We run a group of prosthetics clinics and fit people who have lost an arm above the elbow. They wear the arm all day, at home and at manual work, and every failure comes back to us. We need a powered above-elbow arm steered by muscle signals: socket, elbow, wrist and hand.

1. Volume: 150 a year, each socket made to one wearer's scan. It is a premium product; function comes before cost.
2. The elbow lifts 5 kg held 305 mm from its axis.
3. Without power it holds 177 N hanging at the same place.
4. The elbow hangs within 20° of straight and bends to 135°, so that the hand reaches the mouth. Empty, it moves at 200°/s or more. It swings freely in walking.
5. The forearm turns about the upper arm by hand, 70° each way, and stays where it is put.
6. The wrist turns under power at 70°/s or more. The hand opens to 85 mm and grips with 80 N at the fingertips.
7. The complete arm weighs 2.2 kg at most.
8. The forearm is at most 90 mm wide, to pass a sleeve. The stump may end only 60 mm above the elbow axis. From that axis to the wrist face is 240 mm.
9. It uses our standard faces: a 70 mm upper-arm ring and a 50 mm wrist ring. It reads six skin electrodes.
10. With a flat battery, the other hand can free the elbow and force a shut hand open.
11. The hand comes off without tools, but never by a pull alone.
12. It stays on without a shoulder harness.
13. It charges overnight and lasts a day of 500 lifts, most of them empty-handed, from -10 to 40 °C.
14. The maker is a precision workshop with machining, sheet metal, welding, printing and moulding, and has suppliers for castings, forgings, gears, springs, heat treatment, coatings and electronics.

## Design

**Lifting and holding are different jobs**

Five kilograms at 305 mm ask 5 × 9.81 × 0.305 = 15 N m. Forearm and hand add about 3 N m (roughly 1 kg at 90 mm and 0.65 kg at 300 mm), so the drive needs 18 N m. Holding asks 177 × 0.305 = 54 N m, without current. A drive built for 54 N m would carry weight for a load it never lifts. I therefore separate the two: a drive that lifts and a lock that holds.

**A ball above, the machinery below**

With the stump ending 60 mm above the axis, motor, gears and cells can't sit over the elbow. The elbow becomes a ball under 70 mm across that holds the lock and a small circuit board. The drive lies in the forearm between two 7075 plates 48 mm apart, with the cells behind it. The price is that the drive lifts its own weight.

The last reduction has to cross from forearm to ball. A gear segment would put greased teeth in an open joint beside clothing. A UHMWPE strap of 12 × 0.6 mm needs only a 13 mm groove. At the drive's peak of 24 N m it pulls 24 / 0.0313 = 770 N, against the webbing's breaking load of 4 kN. A blow on the straight-arm stop, up to the lock's 57 N m, can pull 1.8 kN. The sewn eyes are weaker than the webbing, and their seams aren't in the model yet; their strength is to be tested. A strap can't push, so weight straightens the arm.

**One small motor, two speeds of life**

Three spur stages (44, 42 and 42 teeth on 12-tooth pinions) give 44.9:1, and the strap gives 2.27:1: together 102:1. The motor gives 72 mN m, so 18 N m needs about 300:1 after losses. Fixed at 340:1, the elbow would reach only 6,660 rpm / 340 = 118°/s unloaded.

So a variable stage sits at the motor, where torque is lowest. A hardened wheel of 10 mm radius runs on a hardened disc, 3 to 8 mm from its middle: 3.33:1 to 1.25:1. That gives 0.072 × 340 × 0.82 = 20 N m at the slow end and about 310°/s unloaded at the fast end. A gearbox with two fixed ratios would need a clutch and would jerk when it shifts under load.

A disc spring presses the contact with about 390 N. At peak, 86 mN m at 3 mm is 29 N, so the traction grease must give a coefficient of about 0.07. A dimple in the middle of the disc frees the wheel for walking. A 150 N screw actuator shifts the wheel.

A spiral spring helps the motor. Straightening the arm winds it further, and wound too hard it would lift the hanging forearm, so it slips in its casing at 0.6 N m, which is 59 N of belt. With the forearm level, 0.37 N m are left: 36 N on a 14.6 mm lever, times 2.27, is about 1.2 N m. The 18 N m of the lift don't count on it. Four slots in the casing catch the spring again after a quarter turn, which costs 0.14 N m; a single slot would cost 0.54, nearly all of it. The wearer sets it with a dial.

**A lock that shuts by itself**

Holding through the gears would load them three times as hard, and the strap can't resist bending. Two wrap springs on a 20 mm drum hold both ways. At a friction of 0.07, 12.1 turns multiply the grip by e^5.3, about 200. To hold 54 N m the spring needs 0.27 N m of grip; it is wound for 0.36. The second spring holds an estimated 19 N m against bending, for 18 N m with the arm upside down. That is too little in hand, so it needs the same better grease as the first: at 0.08 it would hold about 36 N m.

One cam lifts both free ends. Short of dead centre it falls back without current; past it, the elbow stays free. A cord turns the same cam, and its bead catches in a keyhole, so one hand is enough.

The spring pulls on the axle with 54 / 0.0114 = 4.7 kN. The 12 × 10 mm bush next to that pull takes most of it, with about 35 MPa, so lined steel bushes replace ball bearings there.

**From the axle into the forearm**

Hardened 420 steel arms, 2.5 mm thick, join the axle to the plates. Each arm's 27 N m goes into two 4 mm dowels 18.7 mm apart: 1.44 kN each, or 144 MPa on the arm. Only the outer arm sits on a hexagon. The inner one has a round press seat and takes its angle from the dowels, so no two hexagons have to agree.

**Socket and upper-arm turn**

The socket is sintered PA12, printed from the scan, over a silicone liner that holds the electrodes. It stays on by suction; a valve lets the air in. The ball's aluminium neck turns in an acetal sleeve. Acetal shrinks 0.005 mm more per kelvin at this diameter, so 0.2 mm of play lasts 39 K below room temperature. A bronze shoe sets the drag, and a tongue in the ring stops the turn at 80° each way.

**Wrist and hand**

A bought rotator turns at 81°/s, and a ball bearing in the wrist ring takes the hand's tilt. Six balls latch the hand. Their ring must be turned 25° before it can be drawn back.

A motor for each finger would add weight at the far end of the arm. One two-speed motor turns an M6 screw instead, which drives the thumb and, through a link, the fingers, and locks itself. The motor is set to 0.54 N m, for 620 N on the screw; with 580 N the tips would press with only 75 N where they meet worst. On a lever of about 21 mm or more, 620 N give some 13 N m. A slipping ring on the thumb's shaft lets go at 18 N m, so a shut hand can be forced open.

**What 150 a year allows**

Printed nylon makes the shells and pads without tools. Only liner and glove get moulds, the liner a new one for each wearer, since silicone must stretch off a core. Plates are milled from both faces, with bearing seats reamed through. Index finger, middle finger and thumb are flat 5 mm levers cut by laser; the other two fingers are bent wires. The drive's gears, the drum and the hubs are case-hardened 16MnCr5, with ground bores and journals.

**Power and leads**

Three cells give 11.1 V × 1.88 Ah = 21 Wh and sit behind the motor. A flat cable passes through the axle's 6 mm bore. Coaxial plugs on the two turning axes keep leads from being wrung. A coil of slack lets the rotator be plugged in outside the wrist.

**Order of work**

The lock goes into the ball first. The cassette of plates is built separately and joined by the arms, the inner one last. Then come leads, forearm shell, underside cover, rotator, socket and hand. The glove pulls off alone. A new strap means opening the cassette.

**Check against the brief**

1. Volume: suited by the processes; cost: not costed.
2. Lift: met by calculation at 305 mm, 20 N m against 18; the traction contact and the assumed efficiency of 82% are to be tested. That point lies near the wrist. In the curled fingers, at about 385 mm, 5 kg ask 22 N m, which only the peak of 24 gives.
3. Holding 177 N: missed until a grease is found that surely keeps the lock's friction, cold and worn. At 0.07 the lock is estimated at 65 N m against 57 with the arm's own weight. Lock, the inner arm's round seat, wrist and shell are to be tested.
4. Hanging angle: met by calculation; the spring's slip and the drive's friction are to be tested. The stop lies at 15°. With the balancing spring wound until it slips, 59 N × 5.6 mm × 2.27 = 0.75 N m lift the arm and 2.8 × sin 20° = 0.96 N m lower it, so it hangs at about 16°. A slip at 1.15 N m would lift it with 1.4 N m, to 30°. If forearm and hand are lightened to 2.2 N m, the arm reaches 20° and the spring must slip sooner still. Bending: missed; the joint allows 145°, but this socket lands on its bumpers at about 129°. From the front round to the chest side its outer wall must be drawn in, onto the inner wall that backs the liner, by a depth to be checked against the wearer's scan; electrode leads and valve must move aside. Speed and free swing: to be tested.
5. Turn: met, 80° each way; drag to be tested.
6. Wrist speed: met by its rating, 81°/s. Opening: met, about 100 mm. Grip: 80 to 96 N depending on how the tips meet, to be tested.
7. Mass: missed, an estimated 2.5 kg. Drive, balancer and cells make the forearm heavy. To lose 0.3 kg, nearly every made part must be lightened, from socket and liner to plates, shells and hand, and its strength tested again.
8. Width: met, 80 mm. Stump: met, its end lies 52 mm above the axis. Length: met, 240 mm, but cells and rotator leave almost nothing for shorter arms.
9. Faces and electrodes: met, rings of 70 and 50 mm and six electrodes.
10. Flat battery: provided by cord and slipping ring; forces to be tested.
11. Hand release: met, by hand alone; until the ring is turned 25°, a pull moves it only 0.35 mm and frees nothing.
12. Suction: to be tested on the wearer.
13. Charging: met, about 4 h at 0.5 A. A day's use, and the wear of many such days: to be tested. Cold: the sleeve runs free to -19 °C at its nominal size; at -10 °C 0.05 mm is left, which the tolerances of neck and sleeve must keep within; cells and grease to be tested. Heat: motor, cells and controller to be tested at 40 °C in the closed forearm.
14. Maker: machining, laser cutting, printing and moulding are its own; gears, springs and heat treatment come from its suppliers. The strap's sewing still needs one.

The weakest points are the traction contact, which has little in hand at peak, and the lock's dependence on a friction of at least 0.07. At 0.06 it would hold about 30 N m and drop the load, so it needs a grease tested to keep 0.08, cold and worn. It would then slip only at about 140 N m, which is more than its wire can bear: at 57 N m that carries 990 MPa. If the contact slips in a lift, the controller lets the lock shut at once: it sees the elbow lag behind the motor's Hall sensors and cuts the lock motor's current, and the cam falls back in 0.06 s. Should the contact give way altogether under 5 kg, the forearm drops about 3.5° in that time. How much lag tells a slip from creep, and how the lock bears the catch, are to be tested.

The model that follows still lacks the lock's grease, the strap's seams, the drawn-in socket front and the lower mass. These hold up its release, and so do the tests named above, those of slip response and spring among them.

design.py (build123d, millimetres) builds the pieces and their assembly, and ends with product, the parts list, where each made piece names the folder of its shop programs. Its other words: bodies: what moves as one, the first standing still; joins: how the copies of a body hold; joints: a tree, each at 0 in the pose drawn; stops: copies that meet at the end of a range; loops: pins that close a linkage; couples: gears, screws, belts and cables; followers: pushed along until they touch; springs: their two ends; cables: drawn only; order: each copy with the way it comes from, and how far; show: about six seconds of the product at work; stands: false if it is held, hung or bolted down; mounted: what a wall, door or bench holds; along: threaded on before the wire is fixed; pushed: stays until it is moved on; slings: cloth or cord fast to two bodies; bends: pressed aside as the other moves; limbs: a latch, tab or flap that bends as part of its piece; yearly: how many are made in a year; spec: the ratings, loads, sizes and flows of such a product; turn: leaves its place by turning; drives: what moves each axis; tools: tool points with their payload. Part 1 of 5:

FILE: design.py
"""Myoelectric above-elbow arm: socket, turning elbow ball, strap-driven forearm, wrist rotator and three-jaw hand."""

import math
from bisect import bisect
from functools import cache

from build123d import *


# Pose. In the frames of ball, forearm and hand, x points forward, y to the outer side of the arm and z up.
ELBOW_HEIGHT, FLEXION, FOREARM_LENGTH, HAND_ROLL, SOCKET_TURN = 193.3, 63, 240, 15, -36
ELBOW_RANGE, ROTATION, GRIP_OPENING, GRIP_SQUEEZE = (15, 145), 80, 35, 2
PITCH = {2: 0.4, 2.5: 0.45, 3: 0.5, 4: 0.7, 6: 1}
PRESS, RUNNING, SEAM = 0.02, 0.03, 0.2

# Socket. Rows: height, outer side, armpit side, half depth, reach of the wings.
SOCKET_ROWS = [(21, -36, 36, 36, 0), (40, -39, 39, 38.5, 0), (55, -41.5, 44, 41.5, 0), (85, -46, 53, 47, 0), (115, -48.5, 57.5, 51, 0), (150, -49.5, 58.5, 52, 0),
               (180, -48.5, 59, 52, 1), (200, -47, 59, 52, 8), (220, -45, 59, 52, 34), (245, -43, 59, 52, 85), (275, -39, 59, 51, 130), (315, -33, 59, 49, 152)]
SOCKET_WALL, TRIM_SPAN = 2, 60
TRIM_FRONT = [(76, 177), (57, 187), (47, 197), (46, 211), (58, 229), (80, 246), (96, 262), (101, 281), (96, 298), (80, 305), (44, 302), (0, 296), (-60, 282)]
TRIM_BACK = [(76, 179), (60, 189), (52, 200), (51, 213), (61, 223), (78, 231), (89, 243), (87, 265), (77, 282), (59, 290), (32, 291), (0, 288), (-60, 282)]
LINER_FOOT, LINER_WALL, BRIM_INSET = 50, 2.4, 0.5
LINER_GAP = [(50, 9), (66, 6), (96, 8.5), (126, 8.5), (152, 2.2), (170, 2.2), (315, 2.2)]  # room for the stump cup and the electrodes
CUP_WALL, CUP_TOP, CUP_HOOPS, CUP_RIB = 1.5, 136, (84, 130), 2
BRIM = [(-40, 4.6), (20, 4.7), (60, 5.6), (100, 6)]
LINER_SCREWS, LINER_STUD, VALVE = [(78, 268.5), (126, 233.5), (22, 158.5)], (98, 177), (79, 65.5)  # angle round the socket, height
ELECTRODES, ELECTRODE, ELECTRODE_NECK, ELECTRODE_DEPTHS = [(30 + 60 * k, 111) for k in range(6)], (18, 27), (15, 24), (3.8, 9.3, 11.5, 12.3)  # case, groove and lip lie between these depths
LINER_SHANK, LINER_CLAMP, SHANK_STRETCH, WINDOW_STRETCH = 5.5, 4, 0.8, 2  # the depth of the flanges on the liner; by how much its holes and windows are stretched
VALVE_RIM, VALVE_NECK, VALVE_BORE, VALVE_SEAL = 26, 24, 21.5, -6
TAB_WIDTH, TAB_LENGTH, TAB_LOOP, TAB_THICK, TAB_FOLD, TAB_TOP, TAB_LEAN, TAB_SEAM = 10.5, 45, 7, 0.5, 1, 6.5, -6, (0.7, 0.15)

# Socket ring: the 70 mm upper-arm connection. The bearing sleeve is screwed into it and locked, and the ball's neck turns in the sleeve.
RING_D, RING_BODY, RING_FOOT, RING_RIM, RING_TOP = 70, 68.6, 18, 21, 38
RING_THREAD, RING_PITCH, THREAD_TOP, SLEEVE_TOP, SLEEVE_FOOT = 64, 1, 26.5, 28, 62.6
SLEEVE_NOTCHES, SLEEVE_NOTCH, SLEEVE_LOCKS, SLEEVE_LOCK_Z = 12, 2.1, (150, 180, 210), 19.7  # count and width; the set screws' angles and height
NECK_D, NECK_BORE, NECK_TOP, NECK_CLIP, NECK_PLAY, SLEEVE_BORE = 59, 55.6, 29.8, (58, 61.6, 1), 0.05, 59.2  # the clip's bore, outside and thickness
RING_GROOVES, DISC_D, DISC_FOOT, SEAL_Z, DISC_TOP = (23, 29.5, 33), 60, 31, 32.7, 36
SLIP_D, SLIP_PIN, SLIP_HEIGHT, SLIP_FOAM, DISC_ROOF = 6, 2.5, 6, (5.6, 13, 3), 34  # the foam ring's bore, outside and thickness
STOP_SLOT, TONGUE, TONGUE_HALF = 3.6, 2.8, 5
PORT_CIRCLE, PORTS, PORT_WIDTH = 18.5, [(138, 6.4), (111, 9.4), (81, 9.4), (49, 9.4)], 5  # angle, length; the last is live

# Elbow ball
BALL_R, BALL_TOP_R, BALL_TOP, BALL_SEAM, BALL_WALL = 33, 34.3, 17.5, -3.5, 2
BOSS_D, BOSS_FACE, TRACK_R, TRACK_HALF, TRACK_THICK = 27, 34.2, 31, 9, 5
CORE_R, CORE_FOOT, CORE_ROOF, CORE_FLOOR, CORE_HALF, CORE_BACK = 31.8, -14, 15.5, 18.5, 25, -25
YOKE_HALF, YOKE_ENDS, YOKE_FRONT, YOKE_TOP, YOKE_CORNER, LIP_FROM = 20, (-20.5, 23.5), (-17.2, 10), 3, 3.1, 25.5  # the pocket is narrower ahead of the hubs
CLAMP_WIDTH, CLAMP_FOOT, CLAMP_R, CLAMP_SCREW = 16, -0.5, 34.6, 8.5
BUTTON_D, BUTTON_CAP, BUTTON, CORD_HOLE, CORD_SLOT = 5.1, (7, 5.2), (22, 13.2), (-21.5, 11.3), (6.2, 3.5)  # angle from the front, height
GUIDE_D, GUIDE_FROM, GUIDE_BORE, GUIDE_DROP, CORD_BEAD = 7, 24, 3.3, 2.4, 3
SHOE_WIDTH, SHOE_SPAN, SHOE_R, SHOE_SCREW, SHOE_SPRING = 12, (-1.5, 24), 30.6, 13.5, (8, 3.2, 0.5, 0.6)  # the spring's outside, bore, thickness and fitted height
SHOE_PIN, SHOE_PIN_D, SHOE_EYE = (-25, 1.5), 3, 3
BALL_BOARD_SCREWS = (-18, 18)
BALL_BOARD_D, BALL_BOARD_Z, BOARD_THICK, CORE_LEADS, AXLE_LEAD = 44, 22.5, 1.2, 25.3, 29

# Lock: two wrap springs, one for each way, bridge a fixed hub and the drum of the axle
AXLE_D, AXLE_BORE, AXLE_HEX, AXLE_SEAT, ARM_SEAT, ARM_PRESS, DRUM_D = 12, 6, 10, 11.5, 31.5, 0.05, 20
HUB_HALF, HUB_GAP, HUB_BORE, HUB_JAWS, HUB_SCREWS, SHELL_SCREW = 13, 0.1, 14, ((-3, 10.5), 21.8, -19), (-9, 9), (-7.5, 22.3)  # the jaws' span, back and foot
WRAPS = {1: (1.8, 14, 0.14, 14.5, 10), -1: (0.7, 12, 0.24, 18.2, 6)}  # on the outer and the inner side: the wire's width, whole turns, grip; where the hub ends, and the length of its bush
WRAP_DEPTH, WRAP_GAP, WRAP_FROM, WRAP_LEG, WRAP_BEND, WRAP_TANG, LEG_GAP = 2.8, 0.06, -90, 21, 4.2, 3, 2.9  # the legs pass the cam's axis at that gap
LOCK_MOTOR, LOCK_MOTOR_D, LOCK_MOTOR_FACE, LOCK_MOTOR_LENGTH, LOCK_SHAFT, LOCK_JOURNAL = (18.8, -4.5), 10, -6.8, 26, 3, 2
LOBE_R, LOBE_THROW, RELEASE_HUB, RELEASE_LEVELS = 3.8, 1.9, 2.4, (-7, -9.55, -13, -16.2)  # the two lobes and the posts lie between these levels
RELEASE_OPEN, RELEASE_DEAD, RELEASE_TURN = 80, 137, 155  # open for a driven move, dead centre, latched
POST_D, POST_CIRCLE, CORD_POST, RELEASE_PIN = 2.4, 4.3, 185, 2
MAGNET_D, MAGNET_FROM = 22.5, 27

# Forearm. Rows: x, half width, underside, top, widest line, fullness below and above.
FOREARM = [(6, 39.5, -37.5, 30, -8, 2.6, 2.9), (12.5, 39.9, -40.5, 30, -8, 2.7, 2.9), (26, 40, -42.5, 30, -8, 2.9, 2.9), (75, 40, -43, 30, -8, 2.9, 2.9),
           (100, 39.7, -42.5, 29.8, -8, 2.9, 2.2), (120, 38.3, -41.5, 29.6, -7, 2.7, 2.1), (150, 33.5, -38, 29.2, -4.5, 2.4, 2.1),
           (180, 29.5, -31.5, 28.8, -1.5, 2.1, 2.1), (205, 28, -28.5, 28.3, 0, 2, 2), (FOREARM_LENGTH, 27.5, -27.5, 27.5, 0, 2, 2)]
SHELL_WALL, HOLLOW_LINE, COVER_LINE = 2, [(-5, 3), (120, 35)], [(-5, -21.5), (170, -28.5)]
COVER_NOSE, DISH_START, DISH_SLOPE, DISH_R, DISH_WALL = (80, 85, 38.5), (54, 3.5), 28, 48, 1.5
LEDGE, WING = [(36.7, -6.8), (49.8, 2.3), (55.5, 6.7), (55.5, 22), (54, 22), (54, 7.2), (35.5, -6)], [(26, -12), (36, -12), (36, -6.5), (55, 7), (55, 14), (26, 4)]
CAP_R, CAP_TAIL, CAP_SPAN, CAP_FACE, CAP_SLIT = 14, 15, (-13, 7.5), 39.5, (12.5, 1.5)
CAP_MAGNETS, CAP_MAGNET = (-9, 9), (4, 1.5)
DIAL_X, DIAL_D, DIAL_FACE, DIAL_BACK = 112, 31, -41.2, -36.5
BUMPERS, BUMPER_D, BUMPER_THICK = [(42, -40.5), (154, -35)], 9, 3  # x, floor of the seat
DISH_BUMPERS, DISH_BUMPER_FROM, DISH_BUMPER_SUNK = (-6, 6), 6, 1.8
CHARGE_SOCKET, COVER_PEGS, APRON_THICK, WING_PANEL = (-13, -1), [(70, -26), (70, 26)], 3.5, (41, 3, 9)  # x, z and diameter of the panel

# Cassette: two plates and all that lies between them
PLATE_IN, PLATE_OUT, ARM_IN, ARM_OUT, PLATE_TOP = 24, 28, 34.7, 37.2, 15.5
PLATE = [(24.5, -34.5), (108, -34), (125, -28), (125, 4), (114, PLATE_TOP), (67.5, PLATE_TOP), (50, 2), (37, -7), (24.5, -29)]
PAD, ARM_SCREWS, ARM_PINS, ARM_PIN = [(37, -12), (62, -12), (62, 2), (50, 2), (37, -7)], [(47.5, -7.5), (55.5, -8.3)], [(40.5, -8.6), (58, -2)], 4
ARM_HUB, ARM_BOSS, ARM_SPAN, ARM_END, ARM_KEEL = 11.5, 17, (-12, 3), 64, (17, -15.5)  # the keel begins at x and reaches down to z
PLATE_WINDOW, LEAD_TUBE, FRAME_PIN, SADDLE = (46, -19, 8), (110.5, -11, 7.1), 3, (86, 114)
PINION, SHIFT, BACKLASH, WORM_BACKLASH = 12, 0.35, 0.05, 0.15
STAGES = [(0.5, 44, 78), (0.6, 42, -8), (0.8, 42, 65)]  # module, teeth of the wheel, direction from wheel to pinion
CAM_AT, SPRING_AT, SHIFTER_AT = (62, -22.4), (95, -21.5), (76.8, 8.5)
TRACTION_R, TRACTION_WIDTH, TRACTION_SET, TRACTION_TOP, DISC_R, DIMPLE_D = 10, 5, 5, 8, 10.5, 4.5
FORK_HALF, FORK_GAP, MOUNT_FROM, MOUNT_THICK, MOTOR_D, MOTOR_LENGTH, MOTOR_CIRCLE = 5.6, 2.7, 3, 9, 30, 15, 8
MOUNT_SCREWS, CRADLE_SCREWS, BOARD_SCREWS = (-2.5, 9.5), [(119, -12), (119, -23)], [(70, 8.5), (78, -24.5), (113.9, 7.6)]
SHIFTER_D, SHIFTER_END, UNIT_EARS, EAR_THICK, GAUGE_AT = 10, -33, [(7.5, (180, -40)), (10.5, (180, 0))], 1, 12  # reach and directions of the ears
DISC_SPRING, DISC_SHIM, DISC_SUNK, KEEPERS, KEEPER_SHIM = (25, 12.2, 0.55, 0.85), 0.2, 0.1, (15.6, (40, 220)), 0.15
BOARD_SEAT, CONTROLLER = 29.5, [(64.5, -28), (112, -28), (124, -22), (124, 7.5), (116, 12), (64.5, 12)]
BRIDGE_CHIP, HEAT_PAD = 107, 12  # the pad leads the heat of the elbow's bridges into the outer plate
STRAP_WIDTH, STRAP_THICK, STRAP_CAM_R, STRAP_CAM = 12, 0.6, 13.5, (-7, 8)
EYE_PIN, EYE_WRAP, EYE_HEIGHT, EYE_REACH, EYE_SLIT, STRAP_BEND = 3, 285, 3, 7.6, 2.1, 1.5
ROLLER_AT, ROLLER_D, ROLLER_PIN, BRACKET_TILT, BRACKET_THICK, BRACKET_BAR = (37.2, -65), 9, 3, 10, 6.5, (16, 29.3)
BRACKET_THROAT, BRACKET_EARS, BRACKET_PINS, BRACKET_SCREW = 19, (9.5, 18.5), (12.5, 26.3), 19.4
BELT_WIDTH, BELT_THICK, BELT_Y, BELT_CAM_R, BELT_CAM_THROW, BELT_CAM, BELT_ANCHORS = 6, 0.5, -12, 10, (4.8, 175), (-16, -7), (292, -90)
BELT_FLANGE, BELT_FLAT, BELT_TAIL, BELT_LEAD = 15, 7.2, 5.5, 30
STOP_PIN, STOP_PIN_D, STOP_ARM, STOP_HUB, STOP_BUFFER, BUFFER_FROM = (9, 155), 5, (-22.8, -19.7, -16.2), 8, (9, 6, 10), 20.3  # the arm's back, the floor of its groove and its face
ARBOR_D, DRIVEN_R, CASING_D, CASING_BORE, CASING_HUB, CASING, SPIRAL_THICK, SPIRAL, SPIRAL_TURNS = 6, 10, 26, 24, 9, (2.5, 22.5), 0.5, (4.5, 21.5), 9
DIAL_MODULE, DIAL_TEETH, DIAL_WORM_D, DIAL_WORM, DIAL_LUG, DIAL_HUB = 0.7, 36, 8.8, 6, (-33, -27.7), -35.3
PACK, PACK_FROM, PACK_LENGTH = [(20, -19), (26, -8), (7.5, 24.5), (-7.5, 24.5), (-26, -8), (-20, -19)], 130, 49.5
CRADLE_FOOT, TAB_SCREWS, TAB_SPAN, TAB_THICKNESS = -29, [(131.5, -17), (131.5, 17)], (126, 137), 3
RAILS, BULKHEAD, WRIST_LEAD = [(0, -22.3), (19.2, 11.5), (-19.2, 11.5)], (180, 183), (22, 2)
BEARINGS = {"F684": (4, 9, 4, 10.3, 1), "F686": (6, 13, 5, 15, 1.1), "F606": (6, 17, 6, 19, 1.2), "F688": (8, 16, 5, 18, 1.1), "F694": (4, 11, 4, 12.5, 1),
            "6803": (17, 26, 5), "6806": (30, 42, 7)}  # bore, outside, width, the flange's diameter and thickness
END_FLOAT = 0.1  # at each end of a shaft

# Wrist, measured from its face: the 50 mm wrist ring
WRIST_D, WRIST_LENGTH, WRIST_BORE, ROTATOR_SEAT, ROTATOR_FRONT, SPIGOT_D, SPIGOT_END = 50, 23.5, 40, -19.5, -13.5, 24, 7
ROTATOR_BACK, ROTATOR_TAIL, FOAM_FROM, WRIST_PLUG, WRIST_PLUGS = -30.5, -55.5, -44, (3, 5, 6), (11.5, (50, 90, 130))
COUPLING_D, COUPLING_BORE, COUPLING_FROM, COUPLING_END, TAIL_FROM, TAIL_HALF, TAIL_CORNER, TAIL_SCREW = 38, 11, -10, 32, 11, 11, 5.2, 27
TAIL_STEP, TAIL_WIDE = 20.5, 12.5
LATCH, LATCH_TRAVEL, LATCH_NOTCH = (-2, 6.5), 2.7, (4, 1.2)
LATCH_BALL, LATCH_BALLS, BALL_LEVEL, LATCH_LAND, LATCH_CLIP, DOG_D, DOG_CIRCLE, DOG_LENGTH = 4, 6, 0.8, (0, 2.5), (28.6, 33.6, 1), 2.5, 8.3, 8
LATCH_TURN, LATCH_CLICK, LATCH_PIN, LATCH_PIN_D, LATCH_PIN_Z, BAYONET_FLOOR = 25, 0.35, (13.5, 18.5), 1.5, 0.6, 12.8  # the bayonet

# Hand. Palm rows: x, z, slope, little-finger side, thumb side, thickness, squareness. Digit rows: x, y, z, slope, width, thickness.
PALM = [(8, -1, 0, -30, 30, 59, 0), (24, 0, 1, -30, 30, 61, 0), (42, 3, 6, -30, 30, 64, 0), (62, 5, 7, -32, 32, 63, 0.1),
        (84, 1, -3, -37, 37, 60, 0.3), (105, 1, -12, -41, 38, 53, 0.4), (121, -5, 6, -43, 36, 45, 0.7), (141, 3, 24, -43, 34, 37, 0.9)]
FINGERS = [[(154, 22, 6, 41, 20, 24), (162, 20.5, 19, 60, 20, 24), (170, 18.5, 36, 75, 19, 22), (171, 17.5, 49, 82, 17, 21), (175, 16.5, 65, 84, 14, 15)],
           [(156, 1, 5, 36, 19, 22), (165, -0.5, 17, 58, 19, 22), (171, -2, 36, 78, 18, 19), (172.5, -2, 51, 84, 17, 18), (175, -1.5, 65.5, 85, 14, 14)],
           [(154, -19, 6, 30, 17, 21), (166, -20, 15, 52, 17, 20), (172, -21, 32, 68, 17, 18), (177, -21.5, 47, 65, 16, 16), (184, -22, 56, 59, 13, 11)],
           [(147, -36, 8, 25, 14, 19), (157, -38, 14, 40, 15, 17), (166, -39, 23, 48, 15, 16), (171, -39.5, 33, 48, 14, 14), (179, -40, 41, 48, 12, 11)]]
THUMB = [(105, 16, 36, 54, 36, 41), (115, 13, 50, 41, 29, 28), (126, 11, 54, 23, 24, 21), (143, 10, 61, 22, 23, 23), (158, 9, 65, 24, 22, 21), (167, 8.5, 71, 24, 16, 14)]
NAILS = [(-1, 13, 28), (-1, 13, 25), (-1, 13, 15), (-1, 13, 0), (1, 16, 35)]  # side of the digit, length, lean toward the thumb side
THENAR, GLOVE_WALL, INNER_WALL, CUFF, PINKS, GLOVE_TILT, GLOVE_SPLIT = 3, 2.2, 1.6, 27.5, 40, 50, -88.5

# Hand mechanism
CHASSIS, CHASSIS_SIDES, CHASSIS_HALF, CHASSIS_R, HAND_PLATE = (34, 68.5), (-6, 22), 15, 23, 3
GRIP_Y, GRIP_DROP, GRIP_MOTOR_D, GRIP_MOTOR_LENGTH, GRIP_MOTOR_CIRCLE, GRIP_PLATE_SCREWS = 4.5, 20.75, 19, 30, 7.5, [(5, 10.5), (17.5, -8)]  # the screw lies so far under the thumb's axis
SCREW_D, SCREW_HEX, SCREW_TIP, SCREW_COLLAR, SCREW_THREAD = 6, 4, 4, (9, 74), (75.5, 98)  # the collar's diameter and front
NUT_D, NUT_HALF, TRUNNION_D, TRUNNION_SLEEVE = 9, 4.7, 4, (6, 3)
CRANK_R, CRANK_YOKE, CRANK_SLOT, CRANK_OFFSET, CRANK_LEAN, CRANK_PRONG = 12, (10.5, 14), (17.5, 25.5), -3.95, 16.5, (4.5, 2.2)  # the slot stands upright at that opening; a prong's root and tip
CRANK_HUB, CLUTCH_RING, OPEN_STOP = (0.5, 8), (16, 18, 7), (7.5, 4)  # the stop pin's place along the finger's crank, and its diameter
THUMB_AT, FINGER_AT, THUMB_CRANK, FINGER_CRANK = (90, 17), (124, -2), (14, 25), (13, -140)
HEX_FROM, INDEX_Y, MIDDLE_Y, THUMB_Y, LINK_Y, LEVER, LINK_THICK, SHAFT_HEX, JOURNAL = -4.9, 15.9, -2.9, 8, 13.2, 5, 2.5, 7, 6
FINGER_BONE = [(124, -2, 7), (148, 4.8, 3.8), (156, 9.5, 4), (165, 20, 4), (170.5, 37, 4), (173, 55, 2)]  # x, z, radius
THUMB_BONE = [(90, 17, 8), (113, 46, 5.5), (140, 59, 5), (161, 66.5, 4)]
FINGER_WIRES, WIRE_D, WIRE_BEND = [(-20.5, 14, 40, 52, 36), (-36.5, 20, 31, 31, 23)], 2.5, 20  # y, slope, first leg, bend, second leg
BRIDGE, BRIDGE_SPAN, BRIDGE_SCREWS = (100, 105), (-12.7, 0.7), (-9.3, -2.3)
PAD_PLAY, FINGER_PADS, THUMB_PAD = 0.6, (158, 11, 50), (122, 52, 25)  # where the pads begin: x, z, slope
THUMB_ROOT, THUMB_ROOT_SIDES = [(108, 25), (108, 28), (100.5, 29), (116, 68), (138, 25)], (4, 23)
INNER_HAND_EDGE = [(70, 60), (76, 14), (82, 10), (116, 10), (116, -9), (128, -9), (128, -40), (200, -40), (200, 90), (70, 90)]
PALM_END, THENAR_EDGE, PALM_RIBS, PALM_SIDE = 127, (-3, 110.6, 23), (98, 115), 25  # the cover ends beside the thumb at y, and before it at x and z
KNUCKLES, KNUCKLE_FOOT, KNUCKLE_SADDLE, GLOVE_WEB, HOOD_RADII, HOOD_ANGLES, HOOD_SIDES = (128, 148), 9, (135, 146), 140.5, (11.5, 13.3), (60, 112), (-28, 21)
OUTER_PLATE_SCREWS, INNER_PLATE_SCREWS = [(57, 3.5), (65, -2)], [(47, 11), (56, 11), (65, 11)]
HAND_BOARD, HAND_BOARD_Z, HAND_BOARD_SCREWS = [(40, -10), (68, -10), (68, 14), (40, 14)], 17, [(43, -3), (65, 11)]


def sin(degrees):
    return math.sin(math.radians(degrees))


def cos(degrees):
    return math.cos(math.radians(degrees))


def polar(length, degrees):
    """A step in the side plane, turned from +x toward +z."""
    return Vector(length * cos(degrees), 0, length * sin(degrees))


def between(rows, x):
    """The row at x, on curves that pass through the given rows and never overshoot them."""
    k = min(max(bisect([r[0] for r in rows], x) - 1, 0), len(rows) - 2)
    rates = [[(v - u) / (b[0] - a[0]) for u, v in zip(a, b)] for a, b in zip(rows, rows[1:])]
    slopes = [rates[0], *([2 * p * q / (p + q) if p * q > 0 else 0 for p, q in zip(a, b)] for a, b in zip(rates, rates[1:])), rates[-1]]
    h = rows[k + 1][0] - rows[k][0]
    t = (x - rows[k][0]) / h
    return [(1 + 2 * t) * (1 - t) ** 2 * a + t * (1 - t) ** 2 * h * p + t * t * (3 - 2 * t) * b + t * t * (t - 1) * h * q
            for a, b, p, q in zip(rows[k], rows[k + 1], slopes[k], slopes[k + 1])]


def hoop(points):
    """A smooth closed curve through the points, in four quarters."""
    step, loop = len(points) // 4, points + points[:3]
    ways = [(loop[k + 1] - points[k - 1]) * (2 / 3) - (loop[k + 2] - points[k - 2]) / 12 for k in range(0, len(points) + 1, step)]
    return Wire([Edge.make_spline(loop[k * step:(k + 1) * step + 1], ways[k:k + 2], parameters=list(range(step + 1)), scale=False) for k in range(4)])


def sewn(*strips):
    """The solid inside strips of skin that are lofted through hoops, closed flat at its first and last hoop."""
    faces = [face for strip in strips for face in Shell.make_loft(strip).faces()]
    return Solid(Shell([Face(strips[0][0]), *faces, Face(strips[-1][-1])]))


@cache
def forearm_body(wall=0.0):
    """The forearm as a solid, or the room that is left inside a wall, which runs out at both ends."""
    def point(x, angle):
        _, half, low, high, mid, n_low, n_high = between(FOREARM, x)
        n, tall = (n_high, high - mid) if sin(angle) > 0 else (n_low, mid - low)
        r = (abs(cos(angle) / half) ** n + abs(sin(angle) / tall) ** n) ** (-1 / n)
        return Vector(x, r * cos(angle), mid + r * sin(angle))

    def inward(x, angle):
        along, round_it = point(x + 0.5, angle) - point(x - 0.5, angle), point(x, angle + 1) - point(x, angle - 1)
        normal = round_it.cross(along).normalized()
        return point(x, angle) - Vector(0, normal.Y, normal.Z) * (wall / (1 - normal.X ** 2))

    start, end = FOREARM[0][0] - 0.2 * wall, FOREARM[-1][0] + 0.2 * wall
    return sewn([hoop([inward(start + (end - start) * k / 30, a) for a in range(0, 360, 10)]) for k in range(31)])


def socket_point(angle, z, depth=0.0):
    """A point of the socket's outside, or so deep under it at the same height, and the outward normal there. Angle 0 is the armpit's side."""
    def point(a, h):
        _, outer, inner, half, wing = between(SOCKET_ROWS, h)
        return Vector(outer + (inner - outer) * cos(a / 2) ** 2 + wing * cos(a / 2) ** 4, half * sin(a), h)

    normal = (point(angle + 0.5, z) - point(angle - 0.5, z)).cross(point(angle, z + 0.5) - point(angle, z - 0.5)).normalized()
    return point(angle, z) - Vector(normal.X, normal.Y) * (depth / max(1 - normal.Z ** 2, 0.5)), normal


def socket_seat(angle, z, depth=0.0):
    """The plane that touches the socket there, or lies so deep under it: z outward, y up."""
    at, normal = socket_point(angle, z)
    return Plane(at - normal * depth, x_dir=Vector(0, 0, 1).cross(normal), z_dir=normal)


@cache
def socket_body(foot, depth, liner=False):
    """A solid from the level foot up past the brim, so deep under the socket's outside, or under the liner's."""
    levels = [foot + (SOCKET_ROWS[-1][0] - foot) * k / 32 for k in range(33)]
    return sewn([hoop([socket_point(a, z, depth + liner * between(LINER_GAP, z)[1])[0] for a in range(0, 360, 10)]) for z in levels])


@cache
def armhole():
    """All that lies beyond the middle of the liner's rolled brim: the armpit, and the top."""
    sides = []
    for y, trim in ((TRIM_SPAN, TRIM_FRONT), (-TRIM_SPAN, TRIM_BACK)):
        line = [Vector(x, y, z) for x, z in trim]
        corners = [line[-1], Vector(line[-1].X, y, 330), Vector(260, y, 330), Vector(260, y, line[0].Z), line[0]]
        sides.append(Wire([Edge.make_spline(line, parameters=list(range(len(line)))), *Wire.make_polygon(corners, close=False).edges()]))
    return Solid.make_loft(sides, ruled=True)


@cache
def brim(play=0.0):
    """The rolled edge that runs round the armhole; it is fullest at the wings."""
    rim = (socket_body(LINER_FOOT, BRIM_INSET, True) - armhole()).faces().sort_by(Axis.Z)[-1].outer_wire()
    corners, count = [], 40
    for at, way in ((rim @ (k / count), rim % (k / count)) for k in range(count)):
        up = way.cross(Vector(at.X / 4, at.Y)).normalized()
        radius = between(BRIM, at.X)[1] + play
        corners += [at + (up * cos(a) + way.cross(up) * sin(a)) * (1.5 * radius) for a in range(45, 360, 90)]
    quads = [(4 * k + i, 4 * k + (i + 1) % 4, 4 * ((k + 1) % count) + (i + 1) % 4, 4 * ((k + 1) % count) + i) for k in range(count) for i in range(4)]
    return Solid(Shell([Face.make_bezier_surface(net) for net in patches(corners, quads)[0]]))


def hand_cage(palm=PALM, fingers=FINGERS, thumb=THUMB):
    """Corners and quads of the cage that the hand's skin is stretched in: rings along the palm, and a branch for each digit."""
    corners, quads = [], []

    def ring(points):
        corners.extend(points)
        return list(range(len(corners) - len(points), len(corners)))

    def bridge(a, b):
        quads.extend((a[i - 1], a[i], b[i], b[i - 1]) for i in range(len(a)))

    def branch(root, rows, angles, swell):
        for x, y, z, slope, wide, thick in rows:
            across, up = Vector(0, wide / 2, 0), polar(thick / 2, slope + 90)
            new = ring([Vector(x, y, z) + (across * cos(a) + up * sin(a)) * swell for a in angles])
            bridge(root, new)
            root = new
        return root

    rings = []
    for x, z, slope, y0, y1, thick, square in palm:
        half = [((1 - square) * cos(18 + 36 * k) + square * (1 - k / 2), (1 - square) * sin(18 + 36 * k) + square) for k in range(5)]
        rings.append(ring([Vector(x, (y0 + y1 + a * (y1 - y0)) / 2, z) + polar(b * thick / 2, slope + 90) for a, b in half + [(-a, -b) for a, b in half]]))
    cuff, (rear, middle, front), knuckles = rings[0], rings[THENAR:THENAR + 3], rings[-1]
    for a, b in zip(rings, rings[1:]):
        bridge(a, b)
    quads[:] = [q for q in quads if middle[1] not in q] + [(cuff[k + 1], cuff[k], cuff[9 - k], cuff[8 - k]) for k in range(4)]
    for k, rows in enumerate(fingers):
        quads.append(tuple(branch([knuckles[k], knuckles[k + 1], knuckles[8 - k], knuckles[9 - k]], rows, range(45, 360, 90), 1.5)))
    tip = branch([middle[0], rear[0], rear[1], rear[2], middle[2], front[2], front[1], front[0]], thumb, range(0, 360, 45), 1.1)
    x, y, z, slope = thumb[-1][:4]
    corners[middle[1]] = Vector(x, y, z) + polar(4, slope)
    quads.extend((tip[k - 1], tip[k], tip[(k + 1) % 8], middle[1]) for k in range(1, 8, 2))
    return corners, quads


def patches(corners, quads):
    """A bicubic patch (4 x 4 poles) for each quad of a cage; together they are its smooth subdivision surface."""
    inner, round_corner = {}, [[] for _ in corners]
    valence = [sum(k in q for q in quads) for k in range(len(corners))]
    for q in quads:
        for a, b, c, d in (q[k:] + q[:k] for k in range(4)):
            inner[a, b] = (corners[a] * valence[a] + (corners[b] + corners[d]) * 2 + corners[c]) / (valence[a] + 5)
            round_corner[a].append((b, d))
    on = [sum((inner[a, b] for b, _ in fan[1:]), inner[a, fan[0][0]]) / len(fan) for a, fan in enumerate(round_corner)]
    behind = {(a, d): inner[a, b] for a, fan in enumerate(round_corner) for b, d in fan}
    edge = {pair: (inner[pair] + behind[pair]) / 2 for pair in inner}
    nets = [[[on[a], edge[a, d], edge[d, a], on[d]], [edge[a, b], inner[a, b], inner[d, a], edge[d, c]],
             [edge[b, a], inner[b, c], inner[c, d], edge[c, d]], [on[b], edge[b, c], edge[c, b], on[c]]] for a, b, c, d in quads]
    return nets, on, [[(edge[a, b] - on[a], edge[a, d] - on[a]) for b, d in fan] for a, fan in enumerate(round_corner)]


@cache
def hand_body(wall=0.0):
    """The hand as a solid, or the room that is left inside a wall."""
    corners, quads = hand_cage()
    nets, on, tangents = patches(corners, quads)
    goals = [p - sum((a.cross(b) for a, b in fan), Vector()).normalized() * wall for p, fan in zip(on, tangents)]
    for _ in range(8 if wall else 0):
        corners = [c + goal - p for c, goal, p in zip(corners, goals, on)]
        nets, on, _ = patches(corners, quads)
    return Solid(Shell([Face.make_bezier_surface(net) for net in nets]))


def flat(x, z, y=0.0):
    """A place that is given in the side plane."""
    return Vector(x, y, z)


def side(y):
    """The side plane at y, for sketches in x and z; an extrusion runs toward -y."""
    return Plane.XZ.offset(-y)


def across(at, y=0.0, turn=0.0):
    """Lays a piece's z along +y through a place, its x turned from +x toward +z."""
    return Pos(at.X, y, at.Z) * Rot(0, -turn, 0) * Rot(-90, 0, 0)


def facing(at, way):
    return Location(Plane(Vector(at), z_dir=Vector(way)))


def radial(angle, z, r):
    """A place on the ball, with z pointing outward."""
    return Rot(0, 0, angle) * Pos(r, 0, z) * Rot(0, 90, 0)


ALONG, UP = Rot(0, 90, 0), (Align.CENTER, Align.CENTER, Align.MIN)
SUBTRACT, INTERSECT = Mode.SUBTRACT, Mode.INTERSECT


def arc(radius, first, last):
    return Edge.make_three_point_arc(*((radius * cos(a), radius * sin(a)) for a in (first, (first + last) / 2, last)))


def block(x, y, z, mode=Mode.ADD):
    """A box between two values on each axis."""
    return add(Solid.make_box(*(abs(b - a) for a, b in (x, y, z)), Plane((min(x), min(y), min(z)))), mode=mode)


def rod(d, at, way, length, mode=Mode.ADD):
    return add(Solid.make_cylinder(d / 2, length, Plane(Vector(at), z_dir=Vector(way))), mode=mode)


def turned(start, outside, inside=(), edge=0.3):
    """Revolves a profile that begins at z = start. A step is (diameter, up to z) or a cone (diameter, up to z, diameter there); square outer corners are chamfered."""
    def line(steps):
        levels = [start, *(step[1] for step in steps)]
        return [(r / 2, z) for (d, _, *to), a, b in zip(steps, levels, levels[1:]) for r, z in ((d, a), ((to or [d])[0], b))]

    points = line(outside) + line(inside or [(0, outside[-1][1])])[::-1]
    points = [Vector(r, 0, z) for k, (r, z) in enumerate(points) if (r, z) != points[k - 1]]
    outline = []
    for before, here, after in zip(points[-1:] + points, points, points[1:] + points[:1]):
        a, b = before - here, after - here
        broken = edge and here.X > 0 and min(a.length, b.length) > 1.6 * edge and a.normalized().cross(b.normalized()).Y > 0.99
        outline += [here + a.normalized() * edge, here + b.normalized() * edge] if broken else [here]
    revolve(Face(Wire.make_polygon(outline)), Axis.Z)


def hole(at, along, d, depth, **more):
    """A drilled hole; more: countersink or ream, as a diameter, or a flat floor. Without depth it is only the countersink."""
    return dict(at=tuple(at), along=tuple(along), d=d, depth=depth, **more)


def reamed(at, along, d, depth, **more):
    return hole(at, along, round(d - 0.2, 1), depth, ream=round(d, 2), **more)


def lead_in(d):
    return {"countersink": round(d + 0.8, 1)}


def tapped(at, along, size, depth):
    return hole(at, along, round(size - PITCH[size], 2), depth + 2.5 * PITCH[size], tap=size, tap_depth=depth)


def drill(holes):
    """Cuts the holes; threads are plain, at their major diameter."""
    for h in holes:
        mouth = Plane(h["at"], z_dir=h["along"])
        if h["depth"]:
            rod(h.get("ream", h["d"]), h["at"], h["along"], h["depth"], SUBTRACT)
        if "tap" in h:
            rod(h["tap"], h["at"], h["along"], h["tap_depth"], SUBTRACT)
        if "countersink" in h:
            add(Solid.make_cone(h["countersink"] / 2 + 1, 0, h["countersink"] / 2 + 1, mouth.offset(-1)), mode=SUBTRACT)


def bone(knots):
    """A sketch of circles (x, y, radius), each joined to the next by their common tangents."""
    with BuildSketch() as sketch:
        for x, y, r in knots:
            with Locations((x, y)):
                Circle(r)
        for (x0, y0, r0), (x1, y1, r1) in zip(knots, knots[1:]):
            way, spread = math.degrees(math.atan2(y1 - y0, x1 - x0)), math.degrees(math.acos((r0 - r1) / math.hypot(x1 - x0, y1 - y0)))
            Polygon(*[(x + r * cos(way + s * spread), y + r * sin(way + s * spread)) for x, y, r, s in ((x0, y0, r0, -1), (x1, y1, r1, -1), (x1, y1, r1, 1), (x0, y0, r0, 1))], align=None)
    return sketch.sketch


def teeth(module, count, shift=0.0, backlash=BACKLASH):
    """The face of a 20 degree involute gear, with a tooth on +x."""
    def involute(r):
        return math.degrees(math.tan(a := math.acos(min(base / r, 1))) - a)

    pitch = module * count / 2
    base, root, tip = pitch * cos(20), pitch + module * (shift - 1.25), pitch + module * (shift + 1)
    half = math.degrees((module * (math.pi / 2 + 2 * shift * sin(20) / cos(20)) - backlash) / (2 * pitch)) + involute(pitch)
    flank = [(r, half - involute(r)) for r in (root + (tip - root) * k / 4 for k in range(5))]
    edges = []
    for turn in (360 * k / count for k in range(count)):
        rise, fall, following = ([Vector(r, 0).rotate(Axis.Z, at + s * a) for r, a in flank] for at, s in ((turn, -1), (turn, 1), (turn + 360 / count, -1)))
        edges += [Edge.make_spline(rise), Edge.make_three_point_arc(rise[-1], Vector(tip, 0).rotate(Axis.Z, turn), fall[-1]), Edge.make_spline(fall[::-1]),
                  Edge.make_three_point_arc(fall[0], Vector(root, 0).rotate(Axis.Z, turn + 180 / count), following[0])]
    return Face(Wire(edges))


def lead_angle(module, worm_d):
    return math.degrees(math.atan(module / worm_d))


def worm_teeth(module, count, worm_d, width):
    """The toothed body of a worm wheel, about z = 0."""
    twist = math.degrees(width * module / worm_d / (module * count / 2))
    ends = [teeth(module, count, backlash=WORM_BACKLASH).outer_wire().moved(Location((0, 0, s * width / 2), (0, 0, s * twist / 2))) for s in (-1, 1)]
    return Solid.make_loft(ends, ruled=True)


def worm_groove(module, d, half):
    """The turns to cut away for a right-hand worm thread from z = -half to half; a gap lies on +x at z = 0."""
    lead, slope = math.pi * module, sin(20) / cos(20)
    gap = Face(Wire.make_polygon([(d / 2 + h, 0, s * (lead / 4 + h * slope)) for h, s in ((-1.25 * module, -1), (1.3 * module, -1), (1.3 * module, 1), (-1.25 * module, 1))]))
    turn = Solid.sweep(gap, Edge.make_helix(lead, lead, d / 2), is_frenet=True)
    turns = math.ceil(half / lead + 0.4)
    return [turn.moved(Pos(0, 0, k * lead)) for k in range(-turns, turns)]


def band_headings(wheels, first, last):
    """Headings of a band between wheels (centre, radius: positive turns from +x toward +z)."""
    runs = [(b - a, s - r) for (a, r), (b, s) in zip(wheels, wheels[1:])]
    return [first, *(math.degrees(math.atan2(run.Z, run.X) - math.asin(gain / run.length)) for run, gain in runs), last]


def band_turns(wheels, first, last):
    headings = band_headings(wheels, first, last)
    return [(a, (b - a) % math.copysign(360, r)) for (_, r), a, b in zip(wheels, headings, headings[1:])]


def band(wheels, first, last, thick, lead=0.0, tail=0.0):
    """The side face of a flat band that runs round wheels, with a straight lead and tail."""
    edges, ends = [], []
    for shift in (thick / 2, -thick / 2):
        arcs = [[centre + polar(r + shift, a + turn * k / 2 - 90) for k in range(3)] for (centre, r), (a, turn) in zip(wheels, band_turns(wheels, first, last))]
        ends.append((arcs[0][0] - polar(lead, first), arcs[-1][-1] + polar(tail, last)))
        runs = zip([ends[-1][0], *(arc[-1] for arc in arcs)], [*(arc[0] for arc in arcs), ends[-1][1]])
        edges += [Edge.make_three_point_arc(*arc) for arc in arcs] + [Edge.make_line(a, b) for a, b in runs if (b - a).length > 1e-6]
    return Face(Wire.combine(edges + [Edge.make_line(a, b) for a, b in zip(*ends)])[0])


# Places that follow from the sizes
X, Y, Z = Vector(1, 0, 0), Vector(0, 1, 0), Vector(0, 0, 1)
CENTRES = [module * (PINION + count) / 2 for module, count, _ in STAGES]
CAM_AXIS, SPRING_AXIS, SHIFTER_AXIS, ROLLER_AXIS = flat(*CAM_AT), flat(*SPRING_AT), flat(*SHIFTER_AT), polar(*ROLLER_AT)
SECOND_AXIS = CAM_AXIS + polar(CENTRES[2], STAGES[2][2])
FIRST_AXIS = SECOND_AXIS + polar(CENTRES[1], STAGES[1][2])
TRACTION_AXIS = FIRST_AXIS + polar(CENTRES[0], STAGES[0][2])
DISC_FACE = TRACTION_AXIS + X * TRACTION_R
MOUNT_BACK = DISC_FACE + X * MOUNT_FROM
MOTOR_FACE = MOUNT_BACK + X * MOUNT_THICK
SHAFTS = [(TRACTION_AXIS, "F694", "F694"), (FIRST_AXIS, "F684", "F684"), (SPRING_AXIS, "F684", "F684"), (SECOND_AXIS, "F686", "F606"), (CAM_AXIS, "F688", "F688")]  # inner and outer bearing
RING_FACE = {name: PLATE_IN - BEARINGS[name][4] for _, *names in SHAFTS for name in names}
SHOULDER, KEY_TURN = RING_FACE["F684"] - END_FLOAT, STAGES[2][2]
STRAP_ANCHOR, STRAP_RATIO = KEY_TURN - 90, (TRACK_R + STRAP_THICK / 2) / (STRAP_CAM_R + STRAP_THICK / 2)
STOP_SWEEP = [STOP_PIN[1] + STRAP_RATIO * (FLEXION - limit) for limit in ELBOW_RANGE]  # of the stop pin, from the straight arm to the bent one
BELT_CAM_CENTRE = CAM_AXIS + polar(*BELT_CAM_THROW)
THUMB_AXIS, FINGER_AXIS = flat(*THUMB_AT), flat(*FINGER_AT)
THUMB_PIN, FINGER_PIN = THUMB_AXIS + polar(*THUMB_CRANK), FINGER_AXIS + polar(*FINGER_CRANK)
GRIP_AXIS, CRANK_WAY = Vector(0, GRIP_Y, THUMB_AXIS.Z - GRIP_DROP), polar(1, -90 - CRANK_LEAN)


def nut_place(opening):
    """Where the grip nut stands along its screw."""
    turn = opening - CRANK_LEAN
    return THUMB_AXIS.X + (CRANK_OFFSET + GRIP_DROP * sin(turn)) / cos(turn)


BALL = Pos(0, 0, ELBOW_HEIGHT) * Rot(0, 0, 180)
SOCKET, ARM = BALL * Rot(0, 0, SOCKET_TURN), BALL * Rot(0, 90 - FLEXION, 0)
WRIST = ARM * Pos(FOREARM_LENGTH, 0, 0)
HAND = WRIST * Rot(HAND_ROLL, 0, 0)
BRACKET = Pos(ROLLER_AXIS) * Rot(0, -BRACKET_TILT, 0)


# The socket

def seat_rod(spot, d, depth, mode=SUBTRACT, start=-5):
    """A cylinder square to the socket's wall, between two depths."""
    seat = socket_seat(*spot, start)
    return rod(d, seat.origin, -seat.z_dir, depth - start, mode)


def stump_cup():
    """An inner wall that backs the liner round the stump's end, on ribs and hoops. The electrodes lie in its windows, and their leads run down between the ribs."""
    with BuildPart() as cup:
        foot = LINER_FOOT - CUP_WALL - 0.1
        add(socket_body(foot, -CUP_WALL - 0.1, True))
        block((-80, 80), (-80, 80), (foot - 1, CUP_TOP), INTERSECT)
        with BuildPart():
            for z in CUP_HOOPS:
                block((-80, 80), (-80, 80), (z, z + CUP_RIB))
            for turn in (0, 60, 120):
                add(Solid.make_box(160, CUP_RIB, CUP_HOOPS[1] - foot - 1, Plane((-80, -CUP_RIB / 2, foot + 2))).rotate(Axis.Z, turn))
            add(socket_body(RING_TOP, SOCKET_WALL / 2), mode=INTERSECT)
            for angle, _ in ELECTRODES:
                rod(4, socket_point(angle + 12, CUP_HOOPS[0] + 1, 4.3)[0] - Z * 2, Z, CUP_RIB + 2, SUBTRACT)
        add(socket_body(LINER_FOOT - 0.05, -0.1, True), mode=SUBTRACT)
        for spot in ELECTRODES:
            with BuildSketch(socket_seat(*spot)):
                RectangleRounded(ELECTRODE[0] + 1.5, ELECTRODE[1] + 3, 3)
            extrude(amount=-12, mode=SUBTRACT)
    return cup.part


def make_socket():
    """Outer socket."""
    with BuildPart() as socket:
        add(socket_body(RING_RIM, 0))
        add(socket_body(RING_TOP - 0.5, SOCKET_WALL), mode=SUBTRACT)
        rod(RING_BODY + 0.2, Z * RING_FOOT, Z, RING_TOP - RING_FOOT + 1, SUBTRACT)
        add(armhole(), mode=SUBTRACT)
        add(brim(0.15), mode=SUBTRACT)
        add(stump_cup())
        for spot in LINER_SCREWS:
            seat_rod(spot, 8.2, 0.4)
            seat_rod(spot, 4.5, 5)
        seat_rod(LINER_STUD, 8.4, 5)
        seat_rod(VALVE, VALVE_RIM + 0.2, 12)
    return socket.part


def liner_windows():
    """The openings in the liner's wall, for the electrodes, the valve, the nuts and the stud. Each is stretched by more than twice what the mould strays, so that the socket holds its suction."""
    with BuildPart() as windows:
        for spot in ELECTRODES:
            with BuildSketch(socket_seat(*spot, 5)):
                RectangleRounded(*(size - WINDOW_STRETCH for size in ELECTRODE_NECK), 3)
            extrude(amount=-9)
        for spot in [*LINER_SCREWS, LINER_STUD]:
            seat_rod(spot, LINER_SHANK - SHANK_STRETCH, 7, Mode.ADD, 0)
        seat_rod(VALVE, VALVE_NECK - WINDOW_STRETCH, 14, Mode.ADD, 2)
    return windows.part

def make_liner():
    with BuildPart() as liner:
        add(socket_body(LINER_FOOT, 0, True))
        add(socket_body(LINER_FOOT + LINER_WALL, LINER_WALL, True), mode=SUBTRACT)
        add(armhole(), mode=SUBTRACT)
        add(brim())
        add(liner_windows(), mode=SUBTRACT)
    return liner.part


def make_liner_stud():
    """Its groove pinches the liner."""
    with BuildPart() as stud:
        turned(-LINER_CLAMP - 1.4, [(11, -LINER_CLAMP - 0.1), (LINER_SHANK, -2.2), (7.4, -0.8)], edge=0.4)
    return stud.part


def make_valve_tube():
    """The liner is stretched over its bead; its outer rim is rounded."""
    with BuildPart() as tube:
        turned(-12, [(VALVE_RIM - 0.4, -10.6), (VALVE_NECK, -4), (VALVE_RIM, 0.8)], [(VALVE_BORE - 3, -10), (VALVE_BORE, 0.8)], 0)
        fillet(edges().filter_by(GeomType.CIRCLE).group_by(Axis.Z)[-1], 1)
        chamfer(edges().filter_by(GeomType.CIRCLE).group_by(Axis.Z)[0], 0.5)
    return tube.part


def make_valve_plug():
    """Its O-ring, in a turned groove, seals the socket and holds it; the tab pulls it out to let the air in."""
    with BuildPart() as plug:
        turned(-10, [(VALVE_BORE - 0.3, VALVE_SEAL - 1.3), (VALVE_BORE - 3.2, VALVE_SEAL + 1.3), (VALVE_BORE - 0.3, -2)], [(VALVE_BORE - 7, -4), (0, -2)], 0.4)
    return plug.part


def make_valve_handle():
    """A disc trimmed to a strip, on two feet; the pull tab is looped round its bar."""
    with BuildPart() as handle:
        with BuildSketch(Plane.XY.offset(-2)):
            Circle(VALVE_BORE / 2 - 0.4)
            with Locations((0, (TAB_TOP - 1.5) / 2)):
                Rectangle(VALVE_BORE, TAB_TOP + 1.5, mode=INTERSECT)
        extrude(amount=2.9)
        block((-TAB_WIDTH / 2 - 0.3, TAB_WIDTH / 2 + 0.3), (-2, TAB_TOP), (-2, -0.5), SUBTRACT)
    return handle.part


TAB_PATH = ([(Vector(), TAB_FOLD)], 0, 180)


def make_pull_tab():
    """A seam runs across it where its loop ends."""
    with BuildPart() as tab:
        extrude(band(*TAB_PATH, TAB_THICK, TAB_LOOP, TAB_LENGTH), TAB_WIDTH / 2, both=True)
        face = TAB_FOLD + TAB_THICK / 2
        block((-TAB_LOOP, TAB_SEAM[0] - TAB_LOOP), (-TAB_WIDTH, TAB_WIDTH), (face - TAB_SEAM[1], face), SUBTRACT)
    return tab.part


STOP_HALF = ROTATION + TONGUE_HALF - math.degrees((STOP_SLOT - TONGUE - 0.1) / RING_THREAD)
STOP_ARC = arc(RING_THREAD / 2, -STOP_HALF, STOP_HALF)
RING_HOLES = [tapped(radial(angle, SLEEVE_LOCK_Z, RING_D / 2).position, -X.rotate(Axis.Z, angle), 2, 4) for angle in SLEEVE_LOCKS]


def ring_blank():
    with BuildPart() as blank:
        grooves = [step for z in RING_GROOVES for step in ((RING_BODY, z), (RING_BODY - 1.2, z + 1.5))]
        turned(RING_FOOT, [(RING_D, RING_RIM), *grooves, (RING_BODY, RING_TOP)],
               [(RING_THREAD + 0.2, RING_RIM), (RING_THREAD, THREAD_TOP), (RING_THREAD + 0.6, SLEEVE_TOP), (DISC_D + 2.2, DISC_FOOT), (DISC_D, DISC_TOP), (DISC_D, RING_TOP, RING_BODY - 2)], 0.2)
    return blank.part


def make_socket_ring():
    """Grooved for its bond with the socket. The recess in its mouth and the tongue of the strap clamp are the stops of the rotation; three set screws at its back lock the bearing sleeve."""
    with BuildPart() as ring:
        add(ring_blank())
        with BuildSketch(Plane.XY.offset(RING_FOOT)):
            SlotArc(STOP_ARC, STOP_SLOT)
        extrude(amount=RING_RIM - RING_FOOT, mode=SUBTRACT)
        drill(RING_HOLES)
    return ring.part


SLEEVE_THREAD = {"male": True, "d": RING_THREAD, "pitch": RING_PITCH, "from": [0, 0, RING_RIM + 0.5], "to": [0, 0, SLEEVE_TOP - 0.5]}


def make_bearing_sleeve():
    """The plain bearing of the upper-arm rotation, between the core's shoulder and the neck clip; it runs free down to 39 K below room temperature. A fitter's key in a notch lets the elbow
    screw it home. Then the ring's set screws, run in flush with threadlocker and clear of the neck, stand in three notches and take the shoe's 4 N m with 17 MPa, so that nothing turns in the thread."""
    with BuildPart() as sleeve:
        turned(RING_FOOT + NECK_PLAY, [(SLEEVE_FOOT, RING_RIM), (RING_THREAD, SLEEVE_TOP)], [(SLEEVE_BORE, SLEEVE_TOP)], 0.2)
        with BuildSketch(Plane.XY.offset(RING_FOOT)):
            with PolarLocations(SLEEVE_BORE / 2, SLEEVE_NOTCHES):
                Rectangle(6, SLEEVE_NOTCH)
        extrude(amount=RING_RIM - RING_FOOT - 0.1, mode=SUBTRACT)
    return sleeve.part


def port_place(angle):
    return Rot(0, 0, angle + 90) * Pos(PORT_CIRCLE, 0, DISC_FOOT + 0.5) * Rot(0, 0, 90)


def make_connector_disc():
    """Three springy bows snap it into the socket ring, where it seals the ball; four ports lie on an arc. A collar under it holds the slip plug's foam ring."""
    with BuildPart() as disc:
        turned(DISC_FOOT - 1, [(DISC_D + 2, DISC_FOOT), (DISC_D - 0.3, SEAL_Z - 1), (DISC_D - 2.4, SEAL_Z + 1), (DISC_D - 0.3, DISC_TOP + 1.1)],
               [(DISC_D - 6, DISC_ROOF), (0, DISC_TOP), (DISC_D - 2.7, DISC_TOP + 1.1)], 0)
        barb = Face(Wire.make_polygon([flat(DISC_D / 2 + r, DISC_TOP + z) for r, z in ((-0.5, 0.2), (-0.15, 0.2), (0.25, 0.35), (-0.15, 1.1), (-0.5, 1.1))]))
        for turn in (0, 120, 240):
            revolve(barb.rotate(Axis.Z, turn - 4), Axis.Z, 8)
            for r, wide, high in ((DISC_D / 2 - 0.85, 2.6, 0.5), (DISC_D / 2 - 1.75, 0.8, 3)):
                with BuildSketch(Plane.XY.offset(DISC_TOP - 1.3)):
                    SlotArc(arc(r, turn - 25, turn + 25), wide)
                extrude(amount=high, mode=SUBTRACT)
        with BuildSketch(Plane.XY.offset(DISC_FOOT - 1)):
            SlotArc(arc(PORT_CIRCLE, PORTS[-1][0] + 83, PORTS[0][0] + 93), PORT_WIDTH + 3)
        extrude(amount=DISC_TOP - DISC_FOOT + 2.5)
        for angle, length in PORTS:
            with BuildSketch(Plane(port_place(angle))):
                SlotOverall(length - 0.8, PORT_WIDTH)
            extrude(amount=8, mode=SUBTRACT)
        with BuildSketch(Plane(port_place(PORTS[-1][0]))):
            SlotOverall(7, 3)
        extrude(amount=-3, mode=SUBTRACT)
        for d, mode in ((SLIP_FOAM[1] + 2.4, Mode.ADD), (SLIP_FOAM[1] + 0.1, SUBTRACT)):
            rod(d, Z * DISC_ROOF, -Z, SLIP_FOAM[2], mode)
        with Locations(Pos(7, 13, DISC_TOP + 1.6) * Rot(0, 0, 150)):
            add(Solid.make_sphere(2.6).transform_geometry(Matrix([[4.5, 0, 0, 0], [0, 1.2, 0, 0], [0, 0, 1, 0]])), mode=SUBTRACT)
    return disc.part


def make_slip_foam():
    """The slip plug floats in it: 1 mm off the axis takes under 1 N, so the plug follows its socket wherever that stands."""
    with BuildPart() as foam:
        with BuildSketch():
            Circle(SLIP_FOAM[1] / 2)
            Circle(SLIP_FOAM[0] / 2, mode=SUBTRACT)
        extrude(amount=SLIP_FOAM[2])
    return foam.part


PORT_DEPTH = DISC_TOP - DISC_FOOT + 1


def port_blank(length):
    """A silicone plug, squeezed into a port that isn't used."""
    with BuildPart() as blank:
        with BuildSketch():
            SlotOverall(length - 0.1, PORT_WIDTH + 0.7)
        extrude(amount=PORT_DEPTH)
    return blank.part


def make_short_blank():
    return port_blank(PORTS[0][1])


def make_long_blank():
    return port_blank(PORTS[1][1])


# The elbow ball

LOCK_AXIS, EYE_R, EYE_ROOM, BALL_EYE = flat(*LOCK_MOTOR), (EYE_PIN + STRAP_THICK) / 2, EYE_PIN + 2 * STRAP_THICK + 0.3, flat(TRACK_R - EYE_PIN / 2, EYE_HEIGHT)
POST_SPREAD = 2 * math.degrees(math.asin((POST_D + RELEASE_PIN + 0.06) / 4 / POST_CIRCLE))  # between a post and the pin when they meet
RELEASE_STOP, POSTS = LOCK_AXIS + polar(POST_CIRCLE, CORD_POST + POST_SPREAD), (CORD_POST, CORD_POST + 2 * POST_SPREAD + RELEASE_TURN)
SHOE_POCKET, SHOE_HEEL, HUB_MIDDLE = SHOE_SPRING[3] + 1, SHOE_PIN[1] + SHOE_EYE + 0.5, (YOKE_HALF + CORE_HALF) / 2
SHELL_SCREWS = [(s * SHELL_SCREW[0], s * SHELL_SCREW[1]) for s in WRAPS]
HUB_SCREW_HOLES = [hole((x, s * HUB_MIDDLE, CORE_FLOOR), -Z, 3.4, 4) for s in WRAPS for x in HUB_SCREWS]
CORE_HOLES = [*HUB_SCREW_HOLES, *(tapped((0, y, CORE_FLOOR), -Z, 2, 4) for y in BALL_BOARD_SCREWS),
              *(hole((x, y, CORE_FLOOR), -Z, d, 4) for x, y, d in ((0, CORE_LEADS, 4), (0, -CORE_LEADS, 4), (15, 2, 5))),  # cable ways
              reamed(LOCK_AXIS + Y * (CORE_HALF + 2), -Y, LOCK_MOTOR_D + 0.05, 19), reamed(LOCK_AXIS - Y * CORE_HALF, Y, LOCK_JOURNAL + 0.05, 9.5),  # the lock motor, and the far end of its shaft
              reamed(RELEASE_STOP - Y * CORE_HALF, Y, RELEASE_PIN - PRESS, 9.5),
              tapped((TRACK_R, 0, CLAMP_SCREW), -X, 4, 10),
              reamed(flat(*SHOE_PIN, 19.7), -Y, SHOE_PIN_D - PRESS, 39),
              *(hole(radial(*spot, CORE_R + 0.5).position, -X.rotate(Axis.Z, spot[0]), d, 13) for spot, d in ((BUTTON, BUTTON_D), (CORD_HOLE, GUIDE_D + 0.1)))]
CLIP_SEAT = SLEEVE_TOP + NECK_PLAY


def core_blank():
    with BuildPart() as blank:
        turned(CORE_FOOT, [(52, -3, 61.2), (61.2, 1), (61.2, 5, 2 * CORE_R), (2 * CORE_R, RING_FOOT), (NECK_D, CLIP_SEAT), (NECK_CLIP[0], CLIP_SEAT + NECK_CLIP[2] + 0.05), (NECK_D, NECK_TOP)],
               [(0, CORE_FLOOR), (NECK_BORE, NECK_TOP)], 0.1)
    return blank.part


def yoke_room(back, front):
    """The lock's pocket from below, with the notch for the hubs right across it."""
    half = YOKE_HALF + SEAM
    with BuildSketch() as room:
        Polygon((back, -half), (-HUB_HALF, -half), (-HUB_HALF, -35), (HUB_HALF, -35), (HUB_HALF, YOKE_FRONT[0]), (front, YOKE_FRONT[0]), (front, YOKE_FRONT[1]), (HUB_HALF, YOKE_FRONT[1]),
                (HUB_HALF, 35), (-HUB_HALF, 35), (-HUB_HALF, half), (back, half), align=None)
        fillet([v for v in vertices() if abs(v.X) > HUB_HALF + 1], YOKE_CORNER)
    return room.sketch


def make_ball_core():
    """The neck that turns in the bearing sleeve, over a yoke whose notch holds the lock's two hubs. The strap's eye lies on the lip at its front, the friction shoe in the slot at its back."""
    with BuildPart() as core:
        add(core_blank())
        for back, front, top in ((-40, 40, BALL_SEAM + SEAM), (YOKE_ENDS[0], LIP_FROM, YOKE_TOP), (*YOKE_ENDS, CORE_ROOF)):
            extrude(Plane.XY.offset(CORE_FOOT) * yoke_room(back, front), top - CORE_FOOT, Z, mode=SUBTRACT)
        for s in (-1, 1):
            block((-35, 35), (s * CORE_HALF, s * 35), (CORE_FOOT, CORE_ROOF), SUBTRACT)
        block((TRACK_R, 35), (-20, 20), (CORE_FOOT, RING_FOOT), SUBTRACT)
        with BuildSketch(Plane.YZ.offset(BALL_EYE.X - EYE_ROOM / 2)):
            with Locations((0, EYE_HEIGHT + 0.15)):
                SlotCenterToCenter(STRAP_WIDTH, EYE_ROOM)
        extrude(amount=10, mode=SUBTRACT)
        for floor, top in ((CORE_BACK, SHOE_SPAN[1] + 2), (YOKE_ENDS[0] + 1, SHOE_HEEL + 1)):
            with BuildSketch(Plane.YZ.offset(floor)):
                with Locations((0, top - 20)):
                    RectangleRounded(SHOE_WIDTH + 2 * SEAM, 40, 2.1)
            extrude(amount=-15, mode=SUBTRACT)
        rod(SHOE_SPRING[0] + 0.2, flat(CORE_BACK, SHOE_SCREW), X, SHOE_POCKET, SUBTRACT)
        drill(CORE_HOLES)
        add(Solid.make_cone(BUTTON_D / 2, 0, BUTTON_D / 3, Plane(radial(*BUTTON, CORE_R - 12.5) * Rot(180, 0, 0))), mode=SUBTRACT)  # the drill's point
    return core.part
